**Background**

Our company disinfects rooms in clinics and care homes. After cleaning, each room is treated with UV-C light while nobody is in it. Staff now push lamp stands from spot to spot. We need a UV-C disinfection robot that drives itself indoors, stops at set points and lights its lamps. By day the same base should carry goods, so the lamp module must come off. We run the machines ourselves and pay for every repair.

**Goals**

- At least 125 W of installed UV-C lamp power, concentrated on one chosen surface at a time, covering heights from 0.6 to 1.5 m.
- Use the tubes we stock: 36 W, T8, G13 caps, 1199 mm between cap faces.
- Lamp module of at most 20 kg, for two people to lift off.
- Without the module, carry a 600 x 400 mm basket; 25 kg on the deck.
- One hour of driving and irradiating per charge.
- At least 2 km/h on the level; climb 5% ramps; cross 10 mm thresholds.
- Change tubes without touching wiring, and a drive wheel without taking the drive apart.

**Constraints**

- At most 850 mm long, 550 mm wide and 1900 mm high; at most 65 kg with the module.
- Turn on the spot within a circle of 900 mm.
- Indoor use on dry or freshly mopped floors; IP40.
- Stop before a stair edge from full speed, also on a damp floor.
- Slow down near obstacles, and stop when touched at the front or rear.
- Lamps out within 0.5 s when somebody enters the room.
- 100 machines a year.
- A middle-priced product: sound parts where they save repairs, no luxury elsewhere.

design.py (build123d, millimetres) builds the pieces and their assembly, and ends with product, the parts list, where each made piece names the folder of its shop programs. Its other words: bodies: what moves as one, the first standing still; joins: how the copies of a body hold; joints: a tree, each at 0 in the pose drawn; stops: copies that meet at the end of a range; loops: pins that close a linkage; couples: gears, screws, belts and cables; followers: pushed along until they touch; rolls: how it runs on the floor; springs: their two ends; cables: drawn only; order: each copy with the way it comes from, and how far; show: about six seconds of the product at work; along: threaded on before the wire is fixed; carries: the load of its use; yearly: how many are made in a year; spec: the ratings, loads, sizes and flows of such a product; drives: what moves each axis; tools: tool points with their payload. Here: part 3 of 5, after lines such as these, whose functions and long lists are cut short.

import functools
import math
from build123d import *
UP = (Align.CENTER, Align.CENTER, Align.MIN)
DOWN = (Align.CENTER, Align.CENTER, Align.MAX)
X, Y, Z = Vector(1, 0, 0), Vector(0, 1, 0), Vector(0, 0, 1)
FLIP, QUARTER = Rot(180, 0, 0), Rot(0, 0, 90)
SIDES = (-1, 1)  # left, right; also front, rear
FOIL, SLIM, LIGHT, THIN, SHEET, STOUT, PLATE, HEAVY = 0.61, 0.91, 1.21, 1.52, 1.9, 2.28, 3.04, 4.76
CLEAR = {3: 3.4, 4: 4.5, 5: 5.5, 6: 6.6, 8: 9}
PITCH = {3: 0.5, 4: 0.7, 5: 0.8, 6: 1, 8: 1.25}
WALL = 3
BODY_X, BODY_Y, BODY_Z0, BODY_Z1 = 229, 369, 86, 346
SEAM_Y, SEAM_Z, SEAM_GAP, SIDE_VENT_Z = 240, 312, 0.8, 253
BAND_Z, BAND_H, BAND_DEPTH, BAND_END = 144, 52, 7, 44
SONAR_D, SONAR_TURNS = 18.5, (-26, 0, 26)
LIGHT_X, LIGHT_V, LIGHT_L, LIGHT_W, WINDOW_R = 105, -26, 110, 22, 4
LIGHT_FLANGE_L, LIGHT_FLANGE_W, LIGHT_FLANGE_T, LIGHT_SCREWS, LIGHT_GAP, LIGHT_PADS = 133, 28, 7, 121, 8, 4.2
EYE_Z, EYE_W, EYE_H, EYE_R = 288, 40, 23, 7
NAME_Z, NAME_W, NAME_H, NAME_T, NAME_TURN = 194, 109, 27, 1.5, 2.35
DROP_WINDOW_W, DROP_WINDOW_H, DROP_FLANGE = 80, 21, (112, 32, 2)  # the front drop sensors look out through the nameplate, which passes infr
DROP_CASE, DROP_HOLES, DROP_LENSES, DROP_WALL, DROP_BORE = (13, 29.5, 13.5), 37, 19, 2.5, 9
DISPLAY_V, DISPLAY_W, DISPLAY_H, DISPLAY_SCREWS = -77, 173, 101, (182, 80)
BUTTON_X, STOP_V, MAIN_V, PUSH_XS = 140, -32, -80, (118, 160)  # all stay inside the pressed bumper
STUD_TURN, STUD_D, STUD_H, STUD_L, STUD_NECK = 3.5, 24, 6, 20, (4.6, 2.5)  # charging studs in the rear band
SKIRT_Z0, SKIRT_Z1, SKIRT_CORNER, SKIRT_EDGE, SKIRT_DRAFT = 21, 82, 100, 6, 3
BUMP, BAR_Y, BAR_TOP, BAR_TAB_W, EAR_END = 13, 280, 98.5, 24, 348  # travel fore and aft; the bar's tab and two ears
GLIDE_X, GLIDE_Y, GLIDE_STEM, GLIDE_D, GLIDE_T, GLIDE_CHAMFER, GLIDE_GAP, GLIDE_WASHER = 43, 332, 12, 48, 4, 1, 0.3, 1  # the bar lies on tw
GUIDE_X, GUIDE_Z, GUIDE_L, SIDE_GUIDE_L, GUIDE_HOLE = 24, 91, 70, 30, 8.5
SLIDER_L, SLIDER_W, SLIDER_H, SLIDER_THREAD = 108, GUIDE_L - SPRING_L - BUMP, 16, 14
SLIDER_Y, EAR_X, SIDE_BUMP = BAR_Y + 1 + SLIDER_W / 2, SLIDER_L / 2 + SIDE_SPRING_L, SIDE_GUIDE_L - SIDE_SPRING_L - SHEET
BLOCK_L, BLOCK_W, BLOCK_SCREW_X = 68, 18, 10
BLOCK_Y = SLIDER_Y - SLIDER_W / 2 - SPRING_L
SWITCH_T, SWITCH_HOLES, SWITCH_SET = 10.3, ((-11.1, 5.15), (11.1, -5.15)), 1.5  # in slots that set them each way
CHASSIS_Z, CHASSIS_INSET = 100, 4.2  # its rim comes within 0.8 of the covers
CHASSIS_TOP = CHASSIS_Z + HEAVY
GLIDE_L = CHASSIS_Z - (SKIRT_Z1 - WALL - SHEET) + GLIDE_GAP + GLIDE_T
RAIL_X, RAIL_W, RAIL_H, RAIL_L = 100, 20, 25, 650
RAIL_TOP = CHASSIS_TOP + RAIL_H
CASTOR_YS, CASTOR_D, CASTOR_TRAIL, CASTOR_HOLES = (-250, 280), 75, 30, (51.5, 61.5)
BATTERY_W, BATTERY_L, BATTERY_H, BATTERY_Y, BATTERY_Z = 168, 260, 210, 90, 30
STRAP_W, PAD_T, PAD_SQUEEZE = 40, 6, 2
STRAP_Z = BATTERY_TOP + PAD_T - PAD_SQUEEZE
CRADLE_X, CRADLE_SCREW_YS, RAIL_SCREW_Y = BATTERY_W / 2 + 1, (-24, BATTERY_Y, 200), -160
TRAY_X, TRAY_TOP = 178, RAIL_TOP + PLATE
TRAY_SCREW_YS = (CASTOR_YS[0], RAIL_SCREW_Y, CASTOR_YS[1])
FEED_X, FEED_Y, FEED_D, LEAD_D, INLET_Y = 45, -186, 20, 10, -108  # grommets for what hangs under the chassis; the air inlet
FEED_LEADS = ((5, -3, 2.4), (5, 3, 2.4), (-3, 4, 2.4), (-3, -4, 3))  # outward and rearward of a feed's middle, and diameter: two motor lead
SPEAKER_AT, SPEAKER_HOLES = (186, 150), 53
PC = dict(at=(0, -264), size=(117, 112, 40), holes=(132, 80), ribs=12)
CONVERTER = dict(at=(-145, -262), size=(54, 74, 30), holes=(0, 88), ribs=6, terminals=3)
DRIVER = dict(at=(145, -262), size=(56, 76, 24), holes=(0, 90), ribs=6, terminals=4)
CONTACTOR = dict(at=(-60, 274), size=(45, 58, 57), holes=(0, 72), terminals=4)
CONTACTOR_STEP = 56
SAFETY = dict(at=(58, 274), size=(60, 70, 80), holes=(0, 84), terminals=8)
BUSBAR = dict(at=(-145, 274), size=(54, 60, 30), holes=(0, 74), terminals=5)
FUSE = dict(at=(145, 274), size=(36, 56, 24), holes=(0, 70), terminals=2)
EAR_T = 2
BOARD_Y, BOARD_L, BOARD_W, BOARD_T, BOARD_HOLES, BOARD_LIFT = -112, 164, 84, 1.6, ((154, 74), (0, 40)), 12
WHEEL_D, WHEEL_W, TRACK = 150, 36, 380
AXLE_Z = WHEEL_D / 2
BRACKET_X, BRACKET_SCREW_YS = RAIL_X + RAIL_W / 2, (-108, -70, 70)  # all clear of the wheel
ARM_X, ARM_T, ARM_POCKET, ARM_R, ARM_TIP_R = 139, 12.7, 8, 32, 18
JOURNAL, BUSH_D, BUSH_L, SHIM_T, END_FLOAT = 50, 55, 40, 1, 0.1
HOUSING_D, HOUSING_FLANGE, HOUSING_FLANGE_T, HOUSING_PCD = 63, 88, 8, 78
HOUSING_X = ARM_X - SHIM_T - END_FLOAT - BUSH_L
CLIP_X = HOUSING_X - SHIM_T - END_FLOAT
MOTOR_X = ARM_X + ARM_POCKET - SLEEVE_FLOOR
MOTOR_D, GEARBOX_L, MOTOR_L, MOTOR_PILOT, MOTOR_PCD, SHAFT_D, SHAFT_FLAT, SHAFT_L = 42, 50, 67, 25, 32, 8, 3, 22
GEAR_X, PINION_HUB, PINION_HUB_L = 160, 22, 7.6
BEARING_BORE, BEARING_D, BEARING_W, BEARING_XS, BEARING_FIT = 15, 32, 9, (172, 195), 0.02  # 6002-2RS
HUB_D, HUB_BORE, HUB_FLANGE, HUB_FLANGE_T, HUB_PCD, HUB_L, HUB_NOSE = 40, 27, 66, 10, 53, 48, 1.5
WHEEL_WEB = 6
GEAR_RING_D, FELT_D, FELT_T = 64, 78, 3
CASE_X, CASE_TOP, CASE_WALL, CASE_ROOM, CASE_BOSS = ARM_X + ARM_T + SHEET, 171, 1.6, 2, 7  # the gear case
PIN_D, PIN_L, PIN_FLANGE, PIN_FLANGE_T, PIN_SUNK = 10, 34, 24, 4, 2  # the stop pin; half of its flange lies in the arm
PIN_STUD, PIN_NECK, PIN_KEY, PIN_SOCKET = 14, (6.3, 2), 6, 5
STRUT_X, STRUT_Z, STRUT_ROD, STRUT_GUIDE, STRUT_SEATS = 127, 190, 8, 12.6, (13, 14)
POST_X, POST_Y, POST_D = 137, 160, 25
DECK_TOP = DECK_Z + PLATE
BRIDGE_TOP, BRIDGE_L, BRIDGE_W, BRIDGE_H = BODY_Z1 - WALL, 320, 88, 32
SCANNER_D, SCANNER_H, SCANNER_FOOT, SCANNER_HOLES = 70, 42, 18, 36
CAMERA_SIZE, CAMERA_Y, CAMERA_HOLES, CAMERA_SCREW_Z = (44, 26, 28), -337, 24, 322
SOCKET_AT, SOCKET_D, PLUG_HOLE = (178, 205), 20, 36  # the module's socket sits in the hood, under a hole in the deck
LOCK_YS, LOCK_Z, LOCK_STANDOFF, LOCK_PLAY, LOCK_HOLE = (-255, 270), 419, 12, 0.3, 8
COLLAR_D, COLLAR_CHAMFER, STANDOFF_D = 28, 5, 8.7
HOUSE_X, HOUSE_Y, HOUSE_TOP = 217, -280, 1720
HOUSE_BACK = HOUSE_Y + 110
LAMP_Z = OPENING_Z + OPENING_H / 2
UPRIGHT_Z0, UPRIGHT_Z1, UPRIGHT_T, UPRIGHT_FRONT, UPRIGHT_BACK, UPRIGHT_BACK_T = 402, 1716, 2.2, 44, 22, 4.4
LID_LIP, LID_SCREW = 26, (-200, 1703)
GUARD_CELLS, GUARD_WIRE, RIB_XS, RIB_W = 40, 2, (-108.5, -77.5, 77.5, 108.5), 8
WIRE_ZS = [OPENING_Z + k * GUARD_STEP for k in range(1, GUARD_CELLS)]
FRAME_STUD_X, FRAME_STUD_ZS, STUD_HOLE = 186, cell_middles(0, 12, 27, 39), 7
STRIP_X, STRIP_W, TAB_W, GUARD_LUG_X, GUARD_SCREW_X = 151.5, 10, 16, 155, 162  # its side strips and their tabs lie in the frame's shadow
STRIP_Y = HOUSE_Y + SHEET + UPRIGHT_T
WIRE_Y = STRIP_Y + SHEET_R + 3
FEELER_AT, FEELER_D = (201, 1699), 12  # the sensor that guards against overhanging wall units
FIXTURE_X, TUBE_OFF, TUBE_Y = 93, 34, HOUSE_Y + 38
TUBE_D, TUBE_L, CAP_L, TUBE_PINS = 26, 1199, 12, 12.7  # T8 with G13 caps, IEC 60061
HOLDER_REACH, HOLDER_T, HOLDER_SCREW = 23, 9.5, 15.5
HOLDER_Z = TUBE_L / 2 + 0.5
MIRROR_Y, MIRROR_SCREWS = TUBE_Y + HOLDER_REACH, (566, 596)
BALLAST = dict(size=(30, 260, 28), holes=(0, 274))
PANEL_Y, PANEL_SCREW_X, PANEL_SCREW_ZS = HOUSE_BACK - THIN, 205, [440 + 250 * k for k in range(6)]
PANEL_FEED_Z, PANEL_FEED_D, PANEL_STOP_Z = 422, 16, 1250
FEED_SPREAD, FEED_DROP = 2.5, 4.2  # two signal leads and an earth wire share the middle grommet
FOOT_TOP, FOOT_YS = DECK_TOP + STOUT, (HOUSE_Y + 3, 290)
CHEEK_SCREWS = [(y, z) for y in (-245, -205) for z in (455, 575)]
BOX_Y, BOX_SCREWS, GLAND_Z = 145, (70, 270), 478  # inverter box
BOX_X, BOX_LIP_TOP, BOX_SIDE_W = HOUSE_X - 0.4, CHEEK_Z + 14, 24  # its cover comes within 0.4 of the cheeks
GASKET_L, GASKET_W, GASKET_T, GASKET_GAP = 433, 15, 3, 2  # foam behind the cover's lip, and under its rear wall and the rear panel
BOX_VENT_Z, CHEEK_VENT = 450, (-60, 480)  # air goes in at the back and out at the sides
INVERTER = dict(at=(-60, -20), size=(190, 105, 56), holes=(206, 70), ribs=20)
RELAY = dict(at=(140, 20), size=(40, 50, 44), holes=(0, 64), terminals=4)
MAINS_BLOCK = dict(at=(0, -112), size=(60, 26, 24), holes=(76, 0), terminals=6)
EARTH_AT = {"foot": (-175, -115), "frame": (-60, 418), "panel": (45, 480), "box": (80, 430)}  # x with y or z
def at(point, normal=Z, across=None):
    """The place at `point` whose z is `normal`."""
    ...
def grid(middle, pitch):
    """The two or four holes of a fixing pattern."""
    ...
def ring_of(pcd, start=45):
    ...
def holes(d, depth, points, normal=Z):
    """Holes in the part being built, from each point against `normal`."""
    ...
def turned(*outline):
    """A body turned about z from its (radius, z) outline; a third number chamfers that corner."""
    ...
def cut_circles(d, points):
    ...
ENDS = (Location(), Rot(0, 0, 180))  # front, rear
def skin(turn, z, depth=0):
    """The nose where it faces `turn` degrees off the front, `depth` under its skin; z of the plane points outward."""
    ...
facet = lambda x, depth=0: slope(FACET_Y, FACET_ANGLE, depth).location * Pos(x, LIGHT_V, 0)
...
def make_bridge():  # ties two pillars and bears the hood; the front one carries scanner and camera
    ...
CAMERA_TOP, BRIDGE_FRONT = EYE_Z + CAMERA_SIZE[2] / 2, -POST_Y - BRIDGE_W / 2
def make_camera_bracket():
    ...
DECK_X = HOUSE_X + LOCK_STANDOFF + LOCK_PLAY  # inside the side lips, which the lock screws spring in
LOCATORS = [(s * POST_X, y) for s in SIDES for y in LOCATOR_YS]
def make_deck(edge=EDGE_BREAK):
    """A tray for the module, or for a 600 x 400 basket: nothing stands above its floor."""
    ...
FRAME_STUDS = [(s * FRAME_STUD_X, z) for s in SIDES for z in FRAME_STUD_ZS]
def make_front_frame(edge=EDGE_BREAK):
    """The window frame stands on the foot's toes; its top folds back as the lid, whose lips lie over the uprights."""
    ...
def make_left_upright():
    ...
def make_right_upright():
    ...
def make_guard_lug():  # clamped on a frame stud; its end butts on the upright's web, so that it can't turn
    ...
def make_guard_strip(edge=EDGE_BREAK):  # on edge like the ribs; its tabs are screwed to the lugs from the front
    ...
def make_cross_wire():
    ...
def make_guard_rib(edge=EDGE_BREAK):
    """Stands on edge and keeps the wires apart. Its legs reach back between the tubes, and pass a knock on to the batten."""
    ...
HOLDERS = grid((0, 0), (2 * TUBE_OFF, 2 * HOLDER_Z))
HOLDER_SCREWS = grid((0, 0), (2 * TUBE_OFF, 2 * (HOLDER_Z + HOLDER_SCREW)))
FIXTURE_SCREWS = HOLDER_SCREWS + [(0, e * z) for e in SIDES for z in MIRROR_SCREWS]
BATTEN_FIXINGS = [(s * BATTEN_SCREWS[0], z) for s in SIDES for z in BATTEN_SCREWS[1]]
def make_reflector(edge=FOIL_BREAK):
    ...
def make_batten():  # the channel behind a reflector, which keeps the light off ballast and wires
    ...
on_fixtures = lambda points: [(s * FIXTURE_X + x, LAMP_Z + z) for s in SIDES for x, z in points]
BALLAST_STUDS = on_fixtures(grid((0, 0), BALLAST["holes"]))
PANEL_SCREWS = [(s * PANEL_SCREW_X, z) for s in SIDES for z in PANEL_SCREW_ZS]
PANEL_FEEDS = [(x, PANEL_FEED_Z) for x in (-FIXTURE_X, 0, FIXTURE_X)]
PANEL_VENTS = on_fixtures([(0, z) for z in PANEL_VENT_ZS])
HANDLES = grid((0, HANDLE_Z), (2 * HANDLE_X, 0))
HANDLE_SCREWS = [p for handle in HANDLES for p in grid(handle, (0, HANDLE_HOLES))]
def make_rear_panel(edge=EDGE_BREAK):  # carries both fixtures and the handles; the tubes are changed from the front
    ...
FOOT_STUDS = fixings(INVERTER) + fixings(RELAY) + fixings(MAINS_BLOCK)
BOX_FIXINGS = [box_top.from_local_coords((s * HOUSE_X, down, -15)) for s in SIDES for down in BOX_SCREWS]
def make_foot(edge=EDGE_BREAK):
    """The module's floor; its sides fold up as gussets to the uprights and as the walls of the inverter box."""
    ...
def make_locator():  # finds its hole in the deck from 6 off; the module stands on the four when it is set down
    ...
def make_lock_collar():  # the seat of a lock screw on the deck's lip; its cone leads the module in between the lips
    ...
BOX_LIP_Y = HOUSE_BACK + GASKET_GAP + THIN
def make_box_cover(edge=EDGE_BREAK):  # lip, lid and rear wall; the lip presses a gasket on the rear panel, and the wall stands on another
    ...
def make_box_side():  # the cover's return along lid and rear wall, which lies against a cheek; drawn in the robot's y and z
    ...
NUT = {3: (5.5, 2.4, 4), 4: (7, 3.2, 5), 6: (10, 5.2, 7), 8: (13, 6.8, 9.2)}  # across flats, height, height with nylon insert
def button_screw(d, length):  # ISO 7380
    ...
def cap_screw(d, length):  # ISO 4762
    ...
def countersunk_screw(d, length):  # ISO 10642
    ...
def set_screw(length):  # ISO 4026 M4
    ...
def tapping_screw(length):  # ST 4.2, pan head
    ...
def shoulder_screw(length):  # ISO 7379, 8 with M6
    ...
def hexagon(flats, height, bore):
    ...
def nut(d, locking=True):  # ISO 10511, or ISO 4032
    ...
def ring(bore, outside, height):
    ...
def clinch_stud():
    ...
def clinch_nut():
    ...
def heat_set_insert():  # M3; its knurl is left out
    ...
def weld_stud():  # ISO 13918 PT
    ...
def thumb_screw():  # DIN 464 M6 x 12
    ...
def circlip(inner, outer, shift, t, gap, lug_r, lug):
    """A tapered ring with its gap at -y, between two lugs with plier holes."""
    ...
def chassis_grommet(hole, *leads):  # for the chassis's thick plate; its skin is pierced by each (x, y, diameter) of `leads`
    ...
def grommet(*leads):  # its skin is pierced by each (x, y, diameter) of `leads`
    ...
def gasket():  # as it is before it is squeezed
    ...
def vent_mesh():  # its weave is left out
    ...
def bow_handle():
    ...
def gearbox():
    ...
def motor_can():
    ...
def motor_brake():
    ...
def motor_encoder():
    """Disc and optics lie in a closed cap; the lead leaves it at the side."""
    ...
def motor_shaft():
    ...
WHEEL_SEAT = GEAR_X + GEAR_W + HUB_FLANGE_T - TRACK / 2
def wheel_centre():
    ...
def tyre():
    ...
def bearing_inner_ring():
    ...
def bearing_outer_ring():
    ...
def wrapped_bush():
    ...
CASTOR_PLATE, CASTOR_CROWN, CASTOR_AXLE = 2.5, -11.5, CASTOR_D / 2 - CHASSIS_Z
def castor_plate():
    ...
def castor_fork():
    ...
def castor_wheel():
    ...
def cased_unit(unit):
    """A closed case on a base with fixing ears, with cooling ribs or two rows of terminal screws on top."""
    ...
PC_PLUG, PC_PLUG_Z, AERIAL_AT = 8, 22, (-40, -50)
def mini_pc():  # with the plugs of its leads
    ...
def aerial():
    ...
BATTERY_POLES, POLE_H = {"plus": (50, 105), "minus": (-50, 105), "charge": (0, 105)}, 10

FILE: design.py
def battery():
    with BuildPart() as pack:
        Box(BATTERY_W, BATTERY_L, BATTERY_H, align=UP)
        fillet(pack.edges(), 4)
        with BuildSketch(Plane.XY.offset(BATTERY_H - 25)):  # seam of the lid
            Rectangle(BATTERY_W + 2, BATTERY_L + 2)
            RectangleRounded(BATTERY_W - 2, BATTERY_L - 2, 3, mode=Mode.SUBTRACT)
        extrude(amount=1.5, mode=Mode.SUBTRACT)
        with Locations(*[(x, y, BATTERY_H) for x, y in BATTERY_POLES.values()]):
            Cylinder(9, POLE_H, align=UP)
    return pack.part


def battery_pad():  # as it is before the strap squeezes it
    with BuildPart() as pad:
        Box(BATTERY_W - 18, STRAP_W, PAD_T, align=DOWN)
    return pad.part


def scanner_base():
    with BuildPart() as base:
        add(turned((0, 0), (SCANNER_D / 2, 0), (SCANNER_D / 2, SCANNER_FOOT, 0.6), (10, SCANNER_FOOT), (10, SCANNER_FOOT + 8), (13, SCANNER_FOOT + 8), (13, SCANNER_FOOT + 11), (0, SCANNER_FOOT + 11)))
        holes(3, 8, grid((0, 0), (SCANNER_HOLES, SCANNER_HOLES)), -Z)
    return base.part


def scanner_head():
    foot, r = SCANNER_FOOT + 0.2, SCANNER_D / 2 - 1
    with BuildPart() as head:
        add(turned((10.1, foot), (r, foot, 0.6), (r - 1, SCANNER_H, 4), (0, SCANNER_H), (0, foot + 11), (13.1, foot + 11), (13.1, foot + 7.6), (10.1, foot + 7.6)))
        holes(9, 6, [(s * 10, -r, foot + 10) for s in SIDES], -Y)  # laser and receiver
    return head.part


def camera():
    with BuildPart() as cam:
        Box(*CAMERA_SIZE)
        fillet(cam.edges().filter_by(Axis.Y), 3)
        with Locations(at((0, -CAMERA_SIZE[1] / 2, 0), -Y)):
            Cylinder(7, 2, align=UP)
        holes(3, 7, [(s * CAMERA_HOLES / 2, 0, CAMERA_SIZE[2] / 2) for s in SIDES])
    return cam.part


SONAR_L = 18


def sonar():
    r, barb = SONAR_D / 2 - 0.05, -WALL - 0.15
    with BuildPart() as sensor:
        add(turned((0, -SONAR_L), (r, -SONAR_L, 1), (r, 0), (11, 0), (11, 2, 1), (7.8, 2), (7.8, 1), (7.2, 1), (7.2, 2.4, 0.5), (0, 2.4)))
        with GridLocations(0, 2 * r, 1, 2):
            Box(6, 4.4, SONAR_L - 3, align=DOWN, mode=Mode.SUBTRACT)
        with BuildSketch(Plane.YZ):  # two spring catches
            Polygon((r - 1.2, 2 - SONAR_L), (r - 0.3, 2 - SONAR_L), (r - 0.3, barb - 4), (r + 0.45, barb), (r - 1.2, barb), align=None)
            mirror(about=Plane.YZ)
        extrude(amount=2, both=True)
    return sensor.part


def drop_sensor():  # looks along -z; its plug stands behind it
    with BuildPart() as sensor:
        Box(*DROP_CASE, align=DOWN)
        with BuildSketch():
            SlotCenterToCenter(DROP_HOLES, 7.5, rotation=90)
            cut_circles(3.2, grid((0, 0), (0, DROP_HOLES)))
        extrude(amount=-DROP_EAR)
        Cylinder(4.5, 6, align=UP)
        holes(7, 2, [(0, s * DROP_LENSES / 2, -DROP_CASE[2]) for s in SIDES], -Z)
    return sensor.part


SPEAKER_FLANGE, SPEAKER_H = 3, 36


def speaker():  # stands on its gasket and sounds downward
    with BuildPart() as unit:
        with BuildSketch():
            RectangleRounded(66, 66, 7)
            cut_circles(3.6, grid((0, 0), (SPEAKER_HOLES, SPEAKER_HOLES)))
        extrude(amount=SPEAKER_FLANGE)
        add(turned((0, SPEAKER_FLANGE), (30, SPEAKER_FLANGE), (17, 22), (22.5, 22), (22.5, SPEAKER_H, 1), (0, SPEAKER_H)))
        add(turned((0, 0), (28, 0), (8, 13), (0, 10)), mode=Mode.SUBTRACT)  # the cone
    return unit.part


DISPLAY_BEZEL, DISPLAY_DEEP = 6, 20


def display():
    with BuildPart() as unit:
        with BuildSketch():
            RectangleRounded(DISPLAY_W + 19, DISPLAY_H + 15, 6)
        extrude(amount=DISPLAY_BEZEL)
        fillet(unit.faces().sort_by(Axis.Z)[-1].edges(), 2)
        with BuildSketch():
            RectangleRounded(DISPLAY_W - 1, DISPLAY_H - 1, 4)
        extrude(amount=-DISPLAY_DEEP)
        with Locations((0, 0, DISPLAY_BEZEL)):
            Box(155, 87, 2, align=DOWN, mode=Mode.SUBTRACT)
        holes(3, 5.2, grid((0, 0), DISPLAY_SCREWS), -Z)
    return unit.part


def screen():
    with BuildPart() as glass, Locations((0, 0, DISPLAY_BEZEL - 2)):
        Box(155, 87, 1.5, align=UP)
    return glass.part


STOP_DEEP, STOP_TRAVEL, PUSH_TRAVEL = 47, 5, 4


def bezel():
    with BuildPart() as body:
        add(turned((0, -8), (8.4, -8), (8.4, -18.5), (9.2, -18.5), (10, -16), (9.5, -16), (9.5, -13), (11, -13), (11, 0), (14.75, 0), (14.75, 11, 1), (9.15, 11), (9.15, 5), (0, 5)))
        with Locations((0, 0, -13)), PolarLocations(9.3, 6):  # slits between the catches that hold the contact blocks
            Box(3, 1.5, 6, align=DOWN, mode=Mode.SUBTRACT)
    return body.part


def stop_head():
    with BuildPart() as head:
        add(turned((0, 10.2), (9, 10.2), (9, 20), (20, 20, 1), (20, 39), (0, 39)))
        fillet(head.edges().group_by(Axis.Z)[-1], 9.5)
    return head.part


def push_head():
    return turned((0, 5.2 + PUSH_TRAVEL), (9, 5.2 + PUSH_TRAVEL), (9, 15, 0.6), (0, 15))


def catch_hole():
    """Where a contact block snaps onto its bezel."""
    holes(19.1, 6, [(0, 0, -13)])
    holes(20.6, 3.1, [(0, 0, -15.9)])


def contact_blocks():
    with BuildPart() as blocks:
        with Locations((0, 0, -13)):
            Box(29.5, 29.5, 6, align=DOWN)
        catch_hole()
        with Locations((0, 0, -19)), GridLocations(10, 0, 2, 1):
            Box(9.7, 38, STOP_DEEP - 19, align=DOWN)
        holes(6.5, 2, [(x, y, -STOP_DEEP) for x, y in grid((0, 0), (10, 28))], -Z)
    return blocks.part


def fixing_ring():
    with BuildPart() as part:
        add(ring(22, 29, 6))
        with PolarLocations(14.5, 12):
            Cylinder(1.4, 6, align=UP, mode=Mode.SUBTRACT)
    return part.part


MAIN_W, MAIN_DEEP = 44, 60


def main_knob():
    with BuildPart() as knob:
        add(turned((0, 5.2), (9, 5.2), (9, 11.2), (14, 11.2), (14, 15, 1), (0, 15)))
        with BuildSketch(Plane.XY.offset(15)):
            SlotOverall(27, 7, rotation=90)
        extrude(amount=14)
    return knob.part


def main_contacts():
    with BuildPart() as cams:
        with BuildSketch(Plane.XY.offset(-13)):
            RectangleRounded(MAIN_W, MAIN_W, 5)
        extrude(amount=13 - MAIN_DEEP)
        catch_hole()
    return cams.part


SWITCH_HINGE, SWITCH_SWING, SWITCH_LEVER, ROLLER_D = (-11.5, 8.2), 6.8, 25, 4.8

def switch_body():
    with BuildPart() as body:
        with BuildSketch():
            RectangleRounded(27.8, 15.9, 1)
            cut_circles(3.1, SWITCH_HOLES)
        extrude(amount=SWITCH_T)
        with Locations(*[(SWITCH_HINGE[0], 8.15, z) for z in (1.2, SWITCH_T - 1.2)]):
            Box(3, 2, 2.4)
        with Locations((*SWITCH_HINGE, SWITCH_T / 2)):
            Cylinder(0.8, SWITCH_T - 2, mode=Mode.SUBTRACT)
        holes(4, 6, [(6.3, 7.95, SWITCH_T / 2)], Y)
        with Locations((-9, -11.45, SWITCH_T / 2)):
            Box(0.5, 9, 4.8)
        with Locations(*[(17.4, y, SWITCH_T / 2) for y in (4.5, -1.5)]):
            Box(9, 0.5, 4.8)
    return body.part


def switch_lever():
    with BuildPart() as lever:
        with Locations((*SWITCH_HINGE, SWITCH_T / 2)):
            Cylinder(0.7, SWITCH_T - 2.2)
        with Locations(Location((*SWITCH_HINGE, SWITCH_T / 2), (0, 0, 6.9))):
            with Locations((SWITCH_LEVER / 2, 0.65, 0)):
                Box(SWITCH_LEVER, 0.5, 4.4)
            with Locations(*[(SWITCH_LEVER, 2.1, e * 1.95) for e in SIDES]):  # cheeks
                Box(3, 3.4, 0.5)
            with Locations((SWITCH_LEVER, 1.2 + ROLLER_D / 2, 0)):  # the roller on its rivet
                Cylinder(ROLLER_D / 2, 3.2)
                Cylinder(0.8, 5)
        with Locations(at((6.3, 10.85, SWITCH_T / 2), -Y)):
            Cylinder(1.5, 4, align=UP)
    return lever.part


SOCKET_H, SOCKET_DEEP, PLUG_TOP = 16, 14, 50


def module_socket():  # keyed
    with BuildPart() as socket:
        add(turned((0, -SOCKET_DEEP), (SOCKET_D / 2, -SOCKET_DEEP, 0.6), (SOCKET_D / 2, 0), (14, 0), (14, 3), (12, 3), (12, SOCKET_H), (9, SOCKET_H, 0.6), (9, 4), (0, 4)))
        with Locations((9, 0, 4)):
            Box(3, 2, SOCKET_H - 4, align=UP)
    return socket.part


def module_plug():
    with BuildPart() as plug:
        add(turned((0, 4), (8.9, 4, 0.6), (8.9, SOCKET_H), (12, SOCKET_H), (12, 6), (15, 6, 1), (15, 24, 1), (11, 24), (11, 40), (7, PLUG_TOP), (0, PLUG_TOP)))
        with Locations((9, 0, 4)):
            Box(3.4, 2.2, SOCKET_H - 4, align=UP, mode=Mode.SUBTRACT)
    return plug.part


def gland():
    with BuildPart() as part:
        add(hexagon(19, 3.5, 8))
        add(turned((4, -8), (8, -8, 0.6), (8, 0), (7.6, 0), (7.6, 5.5), (10.6, 5.5), (10.6, 19), (7.6, 25), (4, 25)))
    return part.part


FEELER_L = 40


def feeler():
    return turned((0, -FEELER_L), (FEELER_D / 2, -FEELER_L, 1), (FEELER_D / 2, 0), (7.5, 0), (7.5, 2, 1), (5, 2), (4, 3), (0, 3))


TOOTHED_T, TERMINAL_T, TERMINAL_L, TERMINAL_Z = 0.5, 0.75, 17, 1.65


def ring_terminal(d=4):
    with BuildPart() as terminal:
        with BuildSketch():
            Circle(d)
            Rectangle(d + 4, 0.7 * d, align=(Align.MIN, Align.CENTER))
            Circle(d / 2 + 0.15, mode=Mode.SUBTRACT)
        extrude(amount=TERMINAL_T)
        with Locations(at((d + 3, 0, TERMINAL_Z), X)):
            Cylinder(d / 2 + 0.1, TERMINAL_L - d - 3, align=UP)
    return terminal.part


def tube_glass():
    return ring(TUBE_D - 2, TUBE_D, TUBE_L - 2 * CAP_L)


TUBE_PIN_L = 7


def tube_cap():
    with BuildPart() as cap:
        add(turned((0, -CAP_L), (TUBE_D / 2, -CAP_L), (TUBE_D / 2, 0, 1), (0, 0)))
        with GridLocations(TUBE_PINS, 0, 2, 1):
            Cylinder(1.2, TUBE_PIN_L, align=UP)
    return cap.part


def lampholder():
    """G13 twist lock. The tube's axis is z and its cap lies below z = 0; the foot stands at +y."""
    with BuildPart() as holder:
        with BuildSketch():
            Circle(13.5)
            Rectangle(27, HOLDER_REACH, align=(Align.CENTER, Align.MIN))
        extrude(amount=HOLDER_T)
        with Locations((0, HOLDER_REACH - 1.5, 0)):
            Box(27, 3, HOLDER_SCREW + 6, align=UP)
        holes(CLEAR[4], 3, [(0, HOLDER_REACH, HOLDER_SCREW)], Y)
        with BuildSketch():  # the pins go in along the slot and turn in the ring
            Circle(TUBE_PINS / 2 + 1.25)
            Circle(TUBE_PINS / 2 - 1.2, mode=Mode.SUBTRACT)
            with Locations((0, TUBE_PINS / 2)):
                Rectangle(3, 22, align=(Align.CENTER, Align.MAX))
        extrude(amount=TUBE_PIN_L, mode=Mode.SUBTRACT)
    return holder.part


# ---- Assembly

def placed(places, piece):
    return [place * piece for place in places]


def heads(points, z, normal=Z):
    """Places at height z, for screws whose heads look along `normal`."""
    return [at((p[0], p[1], z), normal) for p in map(tuple, points)]


def on_wall(points, y, normal):
    return [at((x, y, z), normal, X) for x, z in points]


def each_side(place, x, *then):
    """The same places on the left and the right drive unit."""
    return [place(s, x) * more for s in SIDES for more in then or [Location()]]


around = lambda points, flip=False: [Pos(u, v, 0) * (FLIP if flip else Location()) for u, v in points]
stand = lambda unit, z, shift=0: Pos(unit["at"][0] + shift, unit["at"][1], z)
REAR = ENDS[1]
ARM_OUT, BRACKET_OUT, HUB_OUT = ARM_X + ARM_T, BRACKET_X + HEAVY, BEARING_XS[1] + BEARING_W
BOARD_Z = RAIL_TOP + BOARD_LIFT
LIGHT_BACK = WALL + LIGHT_FLANGE_T + LIGHT_GAP + BOARD_T
LIGHT_POSTS = [s * LIGHT_X + e * LIGHT_SCREWS / 2 for s in SIDES for e in SIDES]
SONARS = [end * skin(turn, BAND_Z, BAND_DEPTH).location for end in ENDS for turn in SONAR_TURNS]
STUDS = [REAR * skin(s * STUD_TURN, BAND_Z, BAND_DEPTH).location for s in SIDES]
STOPS = [*(REAR * console(s * BUTTON_X, STOP_V) for s in SIDES), at((0, HOUSE_BACK, PANEL_STOP_Z), Y, X)]
MAIN_SWITCH, DISPLAY = REAR * console(-BUTTON_X, MAIN_V), REAR * console(0, DISPLAY_V)
PUSHES = [REAR * console(x, MAIN_V) for x in PUSH_XS]  # reset, brake release
GUIDES = [end * at((s * GUIDE_X, -BLOCK_Y, GUIDE_Z), -Y) for end in ENDS for s in SIDES]
SIDE_GUIDES = [end * at((s * SLIDER_L / 2, -SLIDER_Y, GUIDE_Z), X * s) for end in ENDS for s in SIDES]
FIXTURES = [Pos(s * FIXTURE_X, MIRROR_Y, LAMP_Z) for s in SIDES]
TUBE_XS = [s * FIXTURE_X + e * TUBE_OFF for s in SIDES for e in SIDES]
tube_end = lambda x, e, z: at((x, TUBE_Y, LAMP_Z + e * z), Z * e, X * e)
BUMP_STOPS = [end * at((0, -BLOCK_Y, GUIDE_Z), -Y) for end in ENDS]
UNIT_STUDS = FRONT_UNIT_SCREWS + REAR_UNIT_SCREWS
upright_at = lambda name, y, normal, across: at((EARTH_AT[name][0], y, EARTH_AT[name][1]), normal, across)
EARTH_STUDS = [at((*EARTH_AT["foot"], DECK_TOP), Z, X), upright_at("panel", PANEL_Y, Y, -Z), upright_at("box", BOX_Y, -Y, Z), upright_at("frame", HOUSE_Y + SHEET, Y, X)]
EARTH_SEATS = [stud * Pos(0, 0, t) for stud, t in zip(EARTH_STUDS, (STOUT, THIN, THIN, 1))]  # x points along the wire
behind = lambda places, depth: [place * Pos(0, 0, -depth) * FLIP for place in places]
STUD_WASHER = 1.6
STUD_SEATS = [seat * Rot(0, 0, -90) for seat in behind(STUDS, WALL + STUD_WASHER + NUT[6][1])]  # the lugs lie between two nuts, clear of the plastic; x points along the lead
GUARD_SCREWS = on_wall([(s * GUARD_SCREW_X, z) for s in SIDES for z in FRAME_STUD_ZS], STRIP_Y - THIN, -Y)
GASKETS = [*(Pos(0, y - THIN / 2, FOOT_TOP) for y in (HOUSE_BACK, BOX_Y)), at((0, BOX_LIP_Y - THIN, BOX_LIP_TOP - GASKET_W / 2 - 0.5), -Y, X)]
MESHES = {"Chassis-1": [Pos(0, INLET_Y, CHASSIS_TOP)],
          **{f"Side panel-{n}": [side_wall(s, depth=WALL).location * Pos(0, SIDE_VENT_Z - SEAM_Z) * FLIP] for n, s in enumerate(SIDES, 1)},
          "Foot-1": [at((s * HOUSE_X, *CHEEK_VENT), X * -s, Y) for s in SIDES], "Box cover-1": on_wall([(INVERTER["at"][0], BOX_VENT_Z)], BOX_Y - THIN, -Y),
          "Rear panel-1": [place * QUARTER for place in on_wall(PANEL_VENTS, PANEL_Y, -Y)]}
MESH_PLACES = [(sheet, place) for sheet, places in MESHES.items() for place in places]

if __name__ == "__main__":
    assembly = Compound(children=[
        make_chassis(),  # Chassis-1
        *placed(heads(on_rails([0]), CHASSIS_TOP), make_rail()),  # Rail
        *placed(heads(on_rails([RAIL_SCREW_Y]), CHASSIS_Z, -Z), button_screw(6, 16)),  # Rail screw
        Pos(0, BATTERY_Y, 0) * make_battery_cradle(),  # Battery cradle-1
        *placed(heads(on_rails(CRADLE_SCREW_YS), CHASSIS_Z - SHEET, -Z), button_screw(6, 16)),  # Cradle screw
        *placed([Pos(x, y, CHASSIS_Z) for x, y in CASTORS], castor_plate()),  # Castor plate
        *placed([Pos(x, y, CHASSIS_Z) for x, y in CASTORS], castor_fork()),  # Castor fork
        *placed([at((x, y + CASTOR_TRAIL, CASTOR_D / 2), X) for x, y in CASTORS], castor_wheel()),  # Castor wheel
        *placed(heads(INNER_BOLTS, RAIL_TOP), button_screw(8, 45)),  # Inner castor bolt
        *placed(heads(OUTER_BOLTS, CHASSIS_TOP), button_screw(8, 20)),  # Outer castor bolt
        *placed(heads(CASTOR_BOLTS, CHASSIS_Z - CASTOR_PLATE, -Z), nut(8)),  # Castor nut

        *placed([at((s * (BRACKET_X + HEAVY / 2) - HEAVY / 2, 0, 0), X, Y) for s in SIDES], make_drive_bracket()),  # Drive bracket
        *placed([at((s * BRACKET_OUT, y, RAIL_TOP - RAIL_H / 2), X * s) for s in SIDES for y in BRACKET_SCREW_YS], button_screw(6, 16)),  # Bracket screw
        *placed(each_side(on_bracket, HOUSING_X), make_pivot_housing()),  # Pivot housing
        *placed(each_side(on_bracket, BRACKET_X, *around(ring_of(HOUSING_PCD), True)), button_screw(5, 12)),  # Housing screw
        *placed(each_side(on_bracket, HOUSING_X), wrapped_bush()),  # Pivot bush
        *placed(each_side(on_pivot, ARM_X - SHIM_T), ring(JOURNAL, 62, SHIM_T)),  # Outer shim
        *placed(each_side(on_pivot, CLIP_X), ring(JOURNAL, 62, SHIM_T)),  # Inner shim
        *placed(each_side(on_pivot, CLIP_X - 2, Rot(0, 0, 90)), circlip(47, 55.2, 1, 2, 6.3, 26.6, 6)),  # Sleeve circlip
        *placed(each_side(on_pivot, ARM_X + ARM_POCKET), make_motor_sleeve()),  # Motor sleeve
        *placed(each_side(on_pivot, ARM_X), make_swing_arm()),  # Swing arm
        *placed(each_side(on_pivot, MOTOR_X), gearbox()),  # Gearbox
        *placed(each_side(on_pivot, MOTOR_X), motor_can()),  # Motor
        *placed(each_side(on_pivot, MOTOR_X), motor_brake()),  # Motor brake
        *placed(each_side(on_pivot, MOTOR_X), motor_encoder()),  # Motor encoder
        *placed(each_side(on_pivot, MOTOR_X), motor_shaft()),  # Motor shaft
        *placed(each_side(on_pivot, ARM_OUT, *around(ring_of(MOTOR_PCD))), countersunk_screw(4, 14)),  # Motor screw
        *placed(each_side(on_pivot, GEAR_X), make_pinion()),  # Pinion
        *placed(each_side(on_pivot, GEAR_X - PINION_HUB_L / 2, at((0, SHAFT_FLAT + 8, 0), Y)), set_screw(8)),  # Set screw
        *placed(each_side(on_axle, ARM_OUT), make_axle()),  # Axle
        *placed(each_side(on_axle, ARM_X + PIN_SUNK, FLIP), make_stop_pin()),  # Stop pin
        *placed(each_side(on_pivot, ARM_OUT), make_gear_plate()),  # Gear plate
        *placed(each_side(on_pivot, CASE_X, *around(PLATE_SCREWS)), button_screw(3, 12)),  # Gear plate screw
        *placed(each_side(on_pivot, CASE_X), make_gear_cover()),  # Gear cover
        *placed(each_side(on_axle, CASE_TOP), ring(HUB_FLANGE - 0.4, FELT_D, FELT_T)),  # Felt ring
        *placed(each_side(on_pivot, CASE_TOP, *around(CASE_SCREWS)), button_screw(3, 20)),  # Gear cover screw
        *placed(each_side(on_hub, GEAR_X - THIN), make_gear_ring()),  # Gear ring
        *placed(each_side(on_hub, GEAR_X), make_wheel_gear()),  # Wheel gear
        *placed(each_side(on_hub, GEAR_X - THIN, *around(ring_of(HUB_PCD), True)), button_screw(4, 16)),  # Gear screw
        *placed(each_side(on_hub, GEAR_X), make_hub()),  # Hub
        *placed([on_axle(s, x) for s in SIDES for x in BEARING_XS], bearing_inner_ring()),  # Bearing inner ring
        *placed([on_axle(s, x) for s in SIDES for x in BEARING_XS], bearing_outer_ring()),  # Bearing outer ring
        *placed(each_side(on_axle, BEARING_XS[0] + BEARING_W), make_bearing_spacer()),  # Bearing spacer
        *placed(each_side(on_hub, HUB_OUT), circlip(28.4, 33.7, -0.55, 1.2, 6.6, 13.9, 4.8)),  # Hub circlip
        *placed(each_side(on_axle, HUB_OUT), ring(6.4, 18, 1.6)),  # Axle washer
        *placed(each_side(on_axle, HUB_OUT + 1.6), button_screw(6, 16)),  # Axle screw
        *placed(each_side(on_hub, TRACK / 2), wheel_centre()),  # Wheel
        *placed(each_side(on_hub, TRACK / 2), tyre()),  # Tyre
        *placed(each_side(on_hub, TRACK / 2 + WHEEL_SEAT + WHEEL_WEB, *around(ring_of(HUB_PCD, 0))), button_screw(5, 14)),  # Wheel screw
        *placed([Pos(s * STRUT_X, 0, AXLE_Z) for s in SIDES], make_strut_rod()),  # Strut rod
        *placed([Pos(s * STRUT_X, 0, AXLE_Z + STRUT_SEATS[0]) for s in SIDES], make_strut_spring()),  # Strut spring
        *placed([Pos(s * STRUT_X, 0, STRUT_Z) * FLIP for s in SIDES], make_strut_tube()),  # Strut tube
        *placed([at((s * BRACKET_OUT, 0, STRUT_Z), X * s) for s in SIDES], shoulder_screw(25)),  # Strut pin
        *placed([at((s * BRACKET_X, 0, STRUT_Z), X * -s) for s in SIDES], nut(6, False)),  # Strut nut
        make_left_wheel_box(),  # Left wheel box-1
        make_right_wheel_box(),  # Right wheel box-1
        *placed(heads(BAY_SCREWS, CHASSIS_TOP + SLIM), button_screw(4, 8)),  # Wheel box screw

        *placed(ENDS, make_skirt()),  # Skirt
        *placed(ENDS[::-1], make_skirt_door()),  # Skirt door
        *placed(behind(SPLICES, WALL), make_skirt_splice()),  # Skirt splice
        *placed(SPLICE_SCREWS, button_screw(4, 8)),  # Splice screw
        *placed(DOOR_SCREWS, button_screw(4, 8)),  # Door screw
        *placed(ENDS, make_bumper_bar()),  # Bumper bar
        *placed(heads(SKIRT_SCREWS, SKIRT_Z1), button_screw(4, 12)),  # Skirt screw
        *placed(heads(SKIRT_SCREWS, SKIRT_Z1 - WALL - SHEET, -Z), nut(4)),  # Skirt nut
        *placed([Pos(0, e * (BLOCK_Y - BLOCK_W / 2), GUIDE_Z) for e in SIDES], make_bumper_block()),  # Bumper block
        *placed(heads(BLOCK_SCREWS, CHASSIS_TOP), button_screw(5, 14)),  # Block screw
        *placed(GUIDES, shoulder_screw(GUIDE_L)),  # Bumper guide
        *placed([end * Pos(0, -SLIDER_Y, GUIDE_Z) for end in ENDS], make_bumper_slider()),  # Bumper slider
        *placed(SIDE_GUIDES, shoulder_screw(SIDE_GUIDE_L)),  # Side guide
        *placed(GUIDES, make_bumper_spring()),  # Bumper spring
        *placed(SIDE_GUIDES, make_side_spring()),  # Side spring
        *placed([stop * Pos(0, 0, BAR_Y - SHEET - BUMP - BLOCK_Y - 6) for stop in BUMP_STOPS], cap_screw(6, 25)),  # Bumper stop
        *placed(BUMP_STOPS, nut(6, False)),  # Bumper stop nut
        *placed(heads(GLIDES, CHASSIS_Z - GLIDE_L), make_bumper_glide()),  # Bumper glide
        *placed(heads(GLIDES, CHASSIS_Z - GLIDE_L, -Z), ring(4.3, 12, GLIDE_WASHER)),  # Glide washer
        *placed(heads(GLIDES, CHASSIS_Z - GLIDE_L - GLIDE_WASHER, -Z), button_screw(4, 40)),  # Glide screw
        *placed(heads(GLIDES, CHASSIS_TOP), nut(4)),  # Glide nut
        *placed(SWITCHES, switch_body()),  # Bumper switch
        *placed(SWITCHES, switch_lever()),  # Switch lever
        *placed(heads(SWITCH_SCREWS, CHASSIS_Z - SWITCH_T, -Z), cap_screw(3, 20)),  # Switch screw
        *placed(heads(SWITCH_SCREWS, CHASSIS_TOP), nut(3)),  # Switch nut
        *placed(DROPS, drop_sensor()),  # Drop sensor
        *placed(behind(drop_screws(DROPS), DROP_EAR) + drop_screws(FRONT_DROPS), button_screw(3, 6)),  # Drop sensor screw
        Pos(*SPEAKER_AT, CHASSIS_TOP) * speaker(),  # Speaker-1
        *placed(heads(SPEAKER_SCREWS, CHASSIS_TOP + SPEAKER_FLANGE), button_screw(3, 8)),  # Speaker screw
        Pos(-FEED_X, FEED_Y, CHASSIS_TOP) * chassis_grommet(FEED_D, *[(-x, y, d) for x, y, d in FEED_LEADS]),  # Left drive grommet-1
        Pos(FEED_X, FEED_Y, CHASSIS_TOP) * chassis_grommet(FEED_D, *FEED_LEADS),  # Right drive grommet-1
        *placed(heads([p for p in LEAD_HOLES if p[0]], CHASSIS_TOP), chassis_grommet(LEAD_D, (0, 0, 1.6))),  # Bumper grommet
        *placed(heads([p for p in LEAD_HOLES if not p[0]], CHASSIS_TOP), chassis_grommet(LEAD_D, (-1.5, 0, 1.6), (1.5, 0, 1.6))),  # Twin bumper grommet
        *placed([place for _, place in MESH_PLACES], vent_mesh()),  # Vent mesh

        Pos(0, BATTERY_Y, BATTERY_Z) * battery(),  # Battery-1
        Pos(0, BATTERY_Y, 0) * make_battery_strap(),  # Battery strap-1
        Pos(0, BATTERY_Y, STRAP_Z) * battery_pad(),  # Battery pad-1
        *placed(heads(on_rails([BATTERY_Y]), RAIL_TOP + SHEET), button_screw(6, 12)),  # Strap screw
        Pos(0, 0, RAIL_TOP) * make_front_tray(),  # Front tray-1
        Pos(0, 0, RAIL_TOP) * make_rear_tray(),  # Rear tray-1
        *placed(heads(on_rails(TRAY_SCREW_YS), TRAY_TOP), button_screw(6, 12)),  # Tray screw
        stand(PC, TRAY_TOP) * mini_pc(),  # Mini PC-1
        stand(PC, TRAY_TOP) * Pos(*AERIAL_AT, PC["size"][2]) * aerial(),  # Aerial-1
        stand(CONVERTER, TRAY_TOP) * cased_unit(CONVERTER),  # Converter-1
        stand(DRIVER, TRAY_TOP) * cased_unit(DRIVER),  # Motor driver-1
        *placed([stand(CONTACTOR, TRAY_TOP, shift) for shift in (0, CONTACTOR_STEP)], cased_unit(CONTACTOR)),  # Contactor
        stand(SAFETY, TRAY_TOP) * cased_unit(SAFETY),  # Safety relay-1
        stand(BUSBAR, TRAY_TOP) * cased_unit(BUSBAR),  # Distribution block-1
        stand(FUSE, TRAY_TOP) * cased_unit(FUSE),  # Fuse holder-1
        *placed(heads(UNIT_STUDS, RAIL_TOP), clinch_stud()),  # Unit stud
        *placed(heads(UNIT_STUDS, TRAY_TOP + EAR_T), nut(4)),  # Unit nut
        *placed(heads(BOARD_SCREWS, RAIL_TOP), ring(3, 4.2, BOARD_LIFT)),  # Board standoff
        Pos(0, BOARD_Y, BOARD_Z) * make_power_board(),  # Power board-1
        *placed(heads(BOARD_SCREWS, BOARD_Z + BOARD_T), button_screw(3, 6)),  # Board screw

        *placed(heads(POSTS, CHASSIS_TOP), make_pillar()),  # Pillar
        *placed(heads(POSTS, CHASSIS_Z, -Z), button_screw(8, 20)),  # Pillar screw
        *placed([end * Pos(0, -POST_Y, BRIDGE_TOP) for end in ENDS], make_bridge()),  # Bridge
        Pos(0, -POST_Y, BRIDGE_TOP) * scanner_base(),  # Scanner-1
        Pos(0, -POST_Y, BRIDGE_TOP) * scanner_head(),  # Scanner head-1
        *placed(heads(grid((0, -POST_Y), (SCANNER_HOLES, SCANNER_HOLES)), BRIDGE_TOP - PLATE, -Z), button_screw(3, 8)),  # Scanner screw
        make_camera_bracket(),  # Camera bracket-1
        *placed(on_wall(grid((0, CAMERA_SCREW_Z), (CAMERA_HOLES, 0)), BRIDGE_FRONT - SHEET, -Y), button_screw(4, 12)),  # Camera bracket screw
        *placed(on_wall(grid((0, CAMERA_SCREW_Z), (CAMERA_HOLES, 0)), BRIDGE_FRONT + PLATE, Y), nut(4)),  # Camera bracket nut
        Pos(0, CAMERA_Y, EYE_Z) * camera(),  # Camera-1
        *placed(heads(grid((0, CAMERA_Y), (CAMERA_HOLES, 0)), CAMERA_TOP + SHEET), button_screw(3, 8)),  # Camera screw
        *placed(heads(POSTS, BRIDGE_TOP), make_post()),  # Post
        make_deck(),  # Deck-1
        *placed(heads(POSTS, DECK_TOP), countersunk_screw(8, 60)),  # Deck screw

        make_front_cover(),  # Front cover-1
        REAR * make_rear_cover(),  # Rear cover-1
        make_hood(),  # Hood-1
        Pos(*SOCKET_AT, BODY_Z1) * module_socket(),  # Module socket-1
        at((*SOCKET_AT, BODY_Z1 - WALL), -Z) * hexagon(24, 4, SOCKET_D),  # Socket nut-1
        *placed([side_wall(s).location for s in SIDES], make_side_panel()),  # Side panel
        *placed(TIES, make_side_tie()),  # Side tie
        *placed([tie * seat for tie in TIES for seat in TIE_SEATS], clinch_nut()),  # Tie nut
        *placed(HOOD_SCREWS + END_TIE_SCREWS + SIDE_PANEL_SCREWS, button_screw(4, 8)),  # Tie screw
        *placed(LUGS, make_cover_lug()),  # Cover lug
        *placed(MOUNTS, make_cover_block()),  # Cover block
        *placed(heads(MOUNT_SCREWS, CHASSIS_Z, -Z), button_screw(4, 12)),  # Cover block screw
        *placed(COVER_SCREWS, button_screw(4, 12)),  # Cover screw
        *placed([facet(s * LIGHT_X, WALL) for s in SIDES], make_light_window()),  # Light window
        *placed([facet(s * LIGHT_X, LIGHT_BACK) for s in SIDES], make_light_board()),  # Light board
        *placed([facet(x, LIGHT_BACK - BOARD_T) for x in LIGHT_POSTS], ring(3.2, 6, LIGHT_GAP)),  # Light spacer
        *placed([facet(x, LIGHT_BACK) * FLIP for x in LIGHT_POSTS], button_screw(3, 16)),  # Light screw
        at((0, EYE_Y + WALL, EYE_Z), -Y, X) * make_camera_window(),  # Camera window-1
        skin(0, NAME_Z).location * make_nameplate(),  # Nameplate-1
        *placed([skin(s * NAME_TURN, NAME_Z, -NAME_T).location for s in SIDES], button_screw(3, 12)),  # Nameplate screw
        *placed([skin(s * NAME_TURN, NAME_Z, WALL + DROP_FLANGE[2]).location * FLIP for s in SIDES], nut(3)),  # Nameplate nut
        skin(0, NAME_Z).location * make_drop_holder(),  # Drop holder-1

        *placed([screw * Pos(0, 0, -DROP_EAR) for screw in drop_screws(FRONT_DROPS)], heat_set_insert()),  # Drop insert
        *placed(FRONT_DROPS, drop_sensor()),  # Front drop sensor
        *placed(SONARS, sonar()),  # Sonar
        *placed(STUDS, make_charging_stud()),  # Charging stud
        *placed(behind(STUDS, WALL), ring(6.4, 18, STUD_WASHER)),  # Charging stud washer
        *placed(behind(STUDS, WALL + STUD_WASHER), nut(6, False)),  # Charging stud back nut
        *placed(STUD_SEATS, ring_terminal(6)),  # Charging lug
        *placed([seat * Pos(0, 0, TERMINAL_T) for seat in STUD_SEATS], nut(6)),  # Charging stud nut
        DISPLAY * display(),  # Display-1
        DISPLAY * screen(),  # Screen-1
        *placed(behind([DISPLAY * Pos(x, y, 0) for x, y in grid((0, 0), DISPLAY_SCREWS)], WALL), button_screw(3, 6)),  # Display screw
        *placed(STOPS, bezel()),  # Stop button
        *placed(STOPS, stop_head()),  # Stop head
        *placed(STOPS, contact_blocks()),  # Stop contacts
        *placed(behind(STOPS[:2], WALL) + behind(STOPS[2:], THIN), fixing_ring()),  # Stop ring
        MAIN_SWITCH * bezel(),  # Main switch-1
        MAIN_SWITCH * main_knob(),  # Main switch knob-1
        MAIN_SWITCH * main_contacts(),  # Main switch contacts-1
        *placed(behind([MAIN_SWITCH], WALL), fixing_ring()),  # Main switch ring
        *placed(PUSHES, bezel()),  # Push button
        *placed(PUSHES, push_head()),  # Push head
        *placed(PUSHES, contact_blocks()),  # Push contacts
        *placed(behind(PUSHES, WALL), fixing_ring()),  # Push ring

        make_foot(),  # Foot-1
        *placed([at((s * HOUSE_X, y, LOCK_Z), X * s) for y in LOCK_YS for s in SIDES], ring(6, STANDOFF_D, LOCK_STANDOFF)),  # Lock standoff
        *placed([at((s * (HOUSE_X + STOUT), y, LOCK_Z), X * s) for y in LOCK_YS for s in SIDES], make_lock_collar()),  # Lock collar
        *placed(heads(LOCATORS, DECK_TOP), make_locator()),  # Locator
        *placed(heads(LOCATORS, FOOT_TOP), button_screw(4, 10)),  # Locator screw
        *placed([at((s * (DECK_X + PLATE), LOCK_YS[0], LOCK_Z), X * s) for s in SIDES], button_screw(6, 12)),  # Lock screw
        *placed([at((s * (DECK_X + PLATE), LOCK_YS[1], LOCK_Z), X * s) for s in SIDES], thumb_screw()),  # Lock knob
        make_front_frame(),  # Front frame-1
        *placed(on_wall(FRAME_STUDS, HOUSE_Y + SHEET, Y), weld_stud()),  # Frame stud
        *placed([at((x, STRIP_Y, z), Y, X * x) for x, z in FRAME_STUDS], make_guard_lug()),  # Guard lug
        *placed(on_wall(FRAME_STUDS, STRIP_Y + PLATE, Y), nut(4)),  # Frame nut
        make_left_upright(),  # Left upright-1
        make_right_upright(),  # Right upright-1
        *placed([at((s * (HOUSE_X + SHEET), *LID_SCREW), X * s) for s in SIDES], tapping_screw(9.5)),  # Lid screw
        *placed([at((s * (HOUSE_X + STOUT), y, z), X * s) for s in SIDES for y, z in CHEEK_SCREWS], button_screw(6, 16)),  # Cheek screw
        *placed([at((s * (HOUSE_X - UPRIGHT_T), y, z), X * -s) for s in SIDES for y, z in CHEEK_SCREWS], nut(6)),  # Cheek nut
        *placed([Pos(0, STRIP_Y, LAMP_Z) * Rot(0, turn, 0) for turn in (180, 0)], make_guard_strip()),  # Guard strip
        *placed([at((0, WIRE_Y, z), X) for z in WIRE_ZS], make_cross_wire()),  # Cross wire
        *placed([at((x, WIRE_Y, LAMP_Z), X, Y) for x in RIB_XS], make_guard_rib()),  # Guard rib
        *placed(GUARD_SCREWS, button_screw(4, 8)),  # Guard screw
        *placed(on_wall([FEELER_AT], HOUSE_Y, -Y), feeler()),  # Overhang sensor
        *placed(on_wall([FEELER_AT], STRIP_Y, Y), hexagon(14, 3, FEELER_D)),  # Overhang sensor nut
        at((0, HOUSE_BACK, 0), -Y, X) * make_rear_panel(),  # Rear panel-1
        *placed(on_wall(PANEL_SCREWS, HOUSE_BACK, Y), button_screw(4, 8)),  # Panel screw
        *placed(on_wall(PANEL_FEEDS[::2], HOUSE_BACK, Y), grommet((0, 0, 6))),  # Lamp grommet
        *placed(on_wall(PANEL_FEEDS[1:2], HOUSE_BACK, Y), grommet(*[(s * FEED_SPREAD, 0, 4) for s in SIDES], (0, FEED_DROP, 2.5))),  # Signal grommet
        *placed(on_wall(HANDLES, HOUSE_BACK, Y), bow_handle()),  # Handle
        *placed(on_wall(HANDLE_SCREWS, PANEL_Y, -Y), button_screw(5, 12)),  # Handle screw
        *placed(on_wall(BALLAST_STUDS, HOUSE_BACK, -Y), clinch_stud()),  # Ballast stud
        *placed(on_wall(on_fixtures([(0, 0)]), PANEL_Y, -Y), cased_unit(BALLAST)),  # Ballast
        *placed(on_wall(BALLAST_STUDS, PANEL_Y - EAR_T, -Y), nut(4)),  # Ballast nut
        *placed(FIXTURES, make_batten()),  # Batten
        *placed(on_wall(on_fixtures(BATTEN_FIXINGS), HOUSE_BACK, Y), tapping_screw(9.5)),  # Batten screw
        *placed(FIXTURES, make_reflector()),  # Reflector
        *placed(on_wall(on_fixtures(FIXTURE_SCREWS[len(HOLDERS):]), MIRROR_Y, -Y), tapping_screw(9.5)),  # Reflector screw
        *placed([tube_end(x, e, HOLDER_Z) for x in TUBE_XS for e in SIDES], lampholder()),  # Lampholder
        *placed(on_wall(on_fixtures(HOLDER_SCREWS), MIRROR_Y - 3, -Y), tapping_screw(13)),  # Holder screw
        *placed([Pos(x, TUBE_Y, LAMP_Z - TUBE_L / 2 + CAP_L) for x in TUBE_XS], tube_glass()),  # Tube
        *placed([tube_end(x, e, TUBE_L / 2) for x in TUBE_XS for e in SIDES], tube_cap()),  # Tube cap
        *placed(heads(FOOT_STUDS, DECK_TOP), clinch_stud()),  # Foot stud
        stand(INVERTER, FOOT_TOP) * cased_unit(INVERTER),  # Inverter-1
        stand(RELAY, FOOT_TOP) * cased_unit(RELAY),  # Lamp relay-1
        stand(MAINS_BLOCK, FOOT_TOP) * cased_unit(MAINS_BLOCK),  # Mains terminals-1
        *placed(heads(FOOT_STUDS, FOOT_TOP + EAR_T), nut(4)),  # Foot nut
        make_box_cover(),  # Box cover-1
        *placed([at((s * (HOUSE_X - THIN / 2) - THIN / 2, 0, 0), X, Y) for s in SIDES], make_box_side()),  # Box side
        *placed(GASKETS, gasket()),  # Box gasket
        *placed([at(p + X * math.copysign(STOUT, p.X), X * p.X) for p in BOX_FIXINGS], button_screw(4, 8)),  # Box screw
        *placed([at(p - X * math.copysign(THIN, p.X), X * -p.X) for p in BOX_FIXINGS], clinch_nut()),  # Box nut
        *placed(EARTH_STUDS[:3], clinch_stud()),  # Earth stud
        EARTH_STUDS[3] * weld_stud(),  # Earth weld stud-1
        *placed(EARTH_SEATS, ring(4.3, 8, TOOTHED_T)),  # Earth washer
        *placed([seat * Pos(0, 0, TOOTHED_T) for seat in EARTH_SEATS], ring_terminal()),  # Earth terminal
        *placed([seat * Pos(0, 0, TOOTHED_T + TERMINAL_T) for seat in EARTH_SEATS], nut(4)),  # Earth nut
        at((SOCKET_AT[0], BOX_Y, GLAND_Z), Y) * gland(),  # Gland-1
        at((SOCKET_AT[0], BOX_Y - THIN, GLAND_Z), -Y) * hexagon(19, 4, 16),  # Gland nut-1
        Pos(*SOCKET_AT, BODY_Z1) * module_plug(),  # Module plug-1
    ])


# ---- The product

def made(name, material, finish, **more):
    return {name: {"folder": name.lower().replace(" ", "_"), "material": material, "finish": finish, **more}}


def standard(size, *names, **more):
    return {name: {"bought": size, **more} for name in names}


def bought(name, what, material, finish, grams, *threads, **more):
    return {name: {"bought": what, "material": material, "finish": finish, "grams": grams, **({"threads": list(threads)} if threads else {}), **more}}


def thread(male, d, start, end, pitch=None):
    return {"male": male, "d": d, "pitch": pitch or PITCH[d], "from": list(start), "to": list(end)}


def on_axis(male, d, z0, z1, pitch=None):
    return thread(male, d, (0, 0, z0), (0, 0, z1), pitch)


def tapped(d, points, z0, z1):
    return [thread(False, d, (x, y, z0), (x, y, z1)) for x, y in points]


def copies(name, count, first=1):
    return [f"{name}-{k}" for k in range(first, first + count)]


def of_unit(n, *names):
    """The copies in the n-th of several like units; a name may come with its count in each."""
    pairs = [(name, 1) if isinstance(name, str) else name for name in names]
    return [copy for name, count in pairs for copy in copies(name, count, (n - 1) * count + 1)]


def put(names, way=None, travel=40, **more):
    return {"put": [names] if isinstance(names, str) else names, **({"from": list(way), "travel": travel} if way else {}), **more}


def group(name, steps):
    return {"group": name, "steps": steps}


def one_by_one(name, places, travel=30, sense=1, first=1):
    """Copies that each go in along their own axis."""
    return [put(f"{name}-{k}", Plane(place).z_dir * sense, travel) for k, place in enumerate(places, first)]


S235, AL5052, AL6061, STAINLESS = "mild steel S235", "aluminium 5052-H32", "aluminium 6061-T6", "stainless steel 304"
SILVER, GREY, LIGHT_GREY, BLACK = "#9a9aa0 paint", "#7c7f7c paint", "#94989a paint", "black plastic"
GEAR_MOTOR = "planetary gear motor 42 mm, 24 V, 110 rpm, 2.7 N m, with spring-applied brake 0.08 N m and housed optical encoder, 50 lines, quadrature, 5 V, IP50"
CASTOR = "swivel castor 75 x 25 with polyurethane tread, double ball race, plate for four M8, 75 kg"
DRIVE_WHEEL = "flange-mount drive wheel 150 x 36, polyurethane on aluminium, bore 40, 120 kg"
MICROSWITCH = "lever microswitch V3, roller lever 25 mm, 5 A 250 V"
STOP = "emergency stop mushroom button for a 22 mm hole, ring nut, turn to release, 2 NC contact blocks"
PUSH = "flush push button for a 22 mm hole, ring nut, spring return, 2 NO contact blocks"
LASER = "360 degree laser scanner, 25 m, 10 Hz, with its own motor, USB 5 V 3 W"
TOUCH = "7 inch 1280 x 720 panel display, USB-C 5 V 4 W"
TUBE = "UV-C germicidal lamp T8 G13, 36 W, 1199 mm"
ISOLATOR = "rotary main switch 0-1 for a 22 mm hole, ring nut, snap-on contact block, 24 V 32 A"
MODULE_POLES = "2 poles of 20 A and 10 of 2 A"
CONNECTOR = f"keyed circular socket M20, {MODULE_POLES}"
GROMMET = "push-in EPDM membrane grommet for a 16 mm hole in 1.5 mm, for cables to 10 mm"
CHASSIS_GROMMET = lambda name, hole, grams: bought(name, f"push-in EPDM membrane grommet for a {hole} mm hole in 4.8 mm", "rubber", "black rubber", grams, flexible=True)
WELD_STUD = lambda name: bought(name, "capacitor-discharge weld stud M4 x 12, ISO 13918 PT, AlMg3", AL5052, "aluminium", 0.4, on_axis(True, 4, 2, 12))
SHOULDER = lambda name, d, length, m, neck, long, grams: bought(name, f"shoulder screw {d} x {length}, M{m}, ISO 7379, 12.9", "alloy steel 12.9", "blackened steel", grams, on_axis(True, m, -neck, -long))

PIECES = {
    **made("Chassis", AL5052, "aluminium"), **made("Rail", AL6061, "aluminium"),
    **made("Battery cradle", AL5052, "aluminium"), **made("Battery strap", AL5052, "aluminium"),
    **made("Front tray", AL5052, "aluminium"), **made("Rear tray", AL5052, "aluminium"), **made("Power board", "FR4", "green plastic"),
    **made("Drive bracket", S235, "zinc steel"), **made("Pivot housing", AL6061, "aluminium"), **made("Motor sleeve", "stainless steel 303", "stainless steel"),
    **made("Swing arm", AL6061, "aluminium"), **made("Axle", "stainless steel 303", "stainless steel", threads=[on_axis(False, 8, -AXLE_TAIL, AXLE_THREADS[0] - AXLE_TAIL)]),
    **made("Hub", AL6061, "aluminium"),
    **made("Bearing spacer", AL6061, "aluminium"), **made("Pinion", "steel C45", "blackened steel"), **made("Wheel gear", "acetal (POM)", "white plastic"),
    **made("Strut rod", "stainless steel 303", "stainless steel"), **made("Strut tube", "brass C360", "brass"), **made("Strut spring", "spring steel", "steel"),
    **made("Gear plate", AL5052, "aluminium"), **made("Gear cover", "PETG", BLACK), **made("Gear ring", STAINLESS, "stainless steel"),
    **made("Stop pin", "alloy steel 42CrMo4", "blackened steel", threads=[on_axis(True, 8, -PIN_NECK[1], -PIN_STUD)]),
    **made("Left wheel box", AL5052, "aluminium"), **made("Right wheel box", AL5052, "aluminium"),
    **made("Bumper slider", "acetal (POM)", BLACK), **made("Bumper glide", "acetal (POM)", BLACK), **made("Drop holder", "PA12", BLACK),
    **made("Skirt", "ABS", "#1c1c1c plastic"), **made("Skirt door", "ABS", "#1c1c1c plastic"), **made("Skirt splice", AL5052, "aluminium"),
    **made("Bumper bar", S235, "zinc steel"), **made("Bumper block", AL6061, "aluminium"), **made("Bumper spring", STAINLESS, "stainless steel"), **made("Side spring", STAINLESS, "stainless steel"),
    **made("Pillar", AL6061, "aluminium"), **made("Post", AL6061, "#141414 paint"), **made("Bridge", AL5052, "aluminium"),
    **made("Camera bracket", AL5052, "aluminium"), **made("Deck", AL5052, LIGHT_GREY),
    **made("Front cover", "ABS", SILVER), **made("Rear cover", "ABS", SILVER), **made("Hood", "ABS", SILVER), **made("Cover lug", "ABS", "grey plastic"),
    **made("Cover block", AL6061, "aluminium"), **made("Side panel", "ABS", SILVER), **made("Side tie", AL5052, "aluminium"),
    **made("Light window", "acrylic", "#b4ffe0 plastic"), **made("Light board", "FR4", "white plastic"), **made("Camera window", "acrylic", "#181c20 plastic"),
    **made("Nameplate", "acrylic", BLACK), **made("Charging stud", "brass C360", "nickel", threads=[on_axis(True, 6, -STUD_NECK[1], -STUD_L)]),
    **made("Foot", AL5052, GREY), **made("Front frame", AL5052, GREY), **made("Rear panel", AL5052, GREY), **made("Box cover", AL5052, GREY), **made("Box side", AL5052, GREY),
    **made("Left upright", "aluminium 6063-T6", GREY), **made("Right upright", "aluminium 6063-T6", GREY),
    **made("Guard strip", STAINLESS, "stainless steel"), **made("Cross wire", STAINLESS, "stainless steel"), **made("Guard rib", STAINLESS, "stainless steel"),
    **made("Batten", AL5052, "aluminium"), **made("Reflector", "aluminium 1050-H14", "aluminium"),
    **made("Guard lug", AL5052, "black anodised aluminium"), **made("Locator", AL6061, "black anodised aluminium"), **made("Lock collar", AL6061, "black anodised aluminium"),

    **standard("ISO7380 M3x6", "Board screw", "Display screw", "Drop sensor screw"),
    **standard("ISO7380 M3x8", "Scanner screw", "Camera screw", "Speaker screw"), **standard("ISO7380 M3x12", "Nameplate screw", "Gear plate screw", finish="stainless steel"),
    **standard("INSERT M3x4", "Drop insert"), **standard("ISO7380 M3x16", "Light screw"),
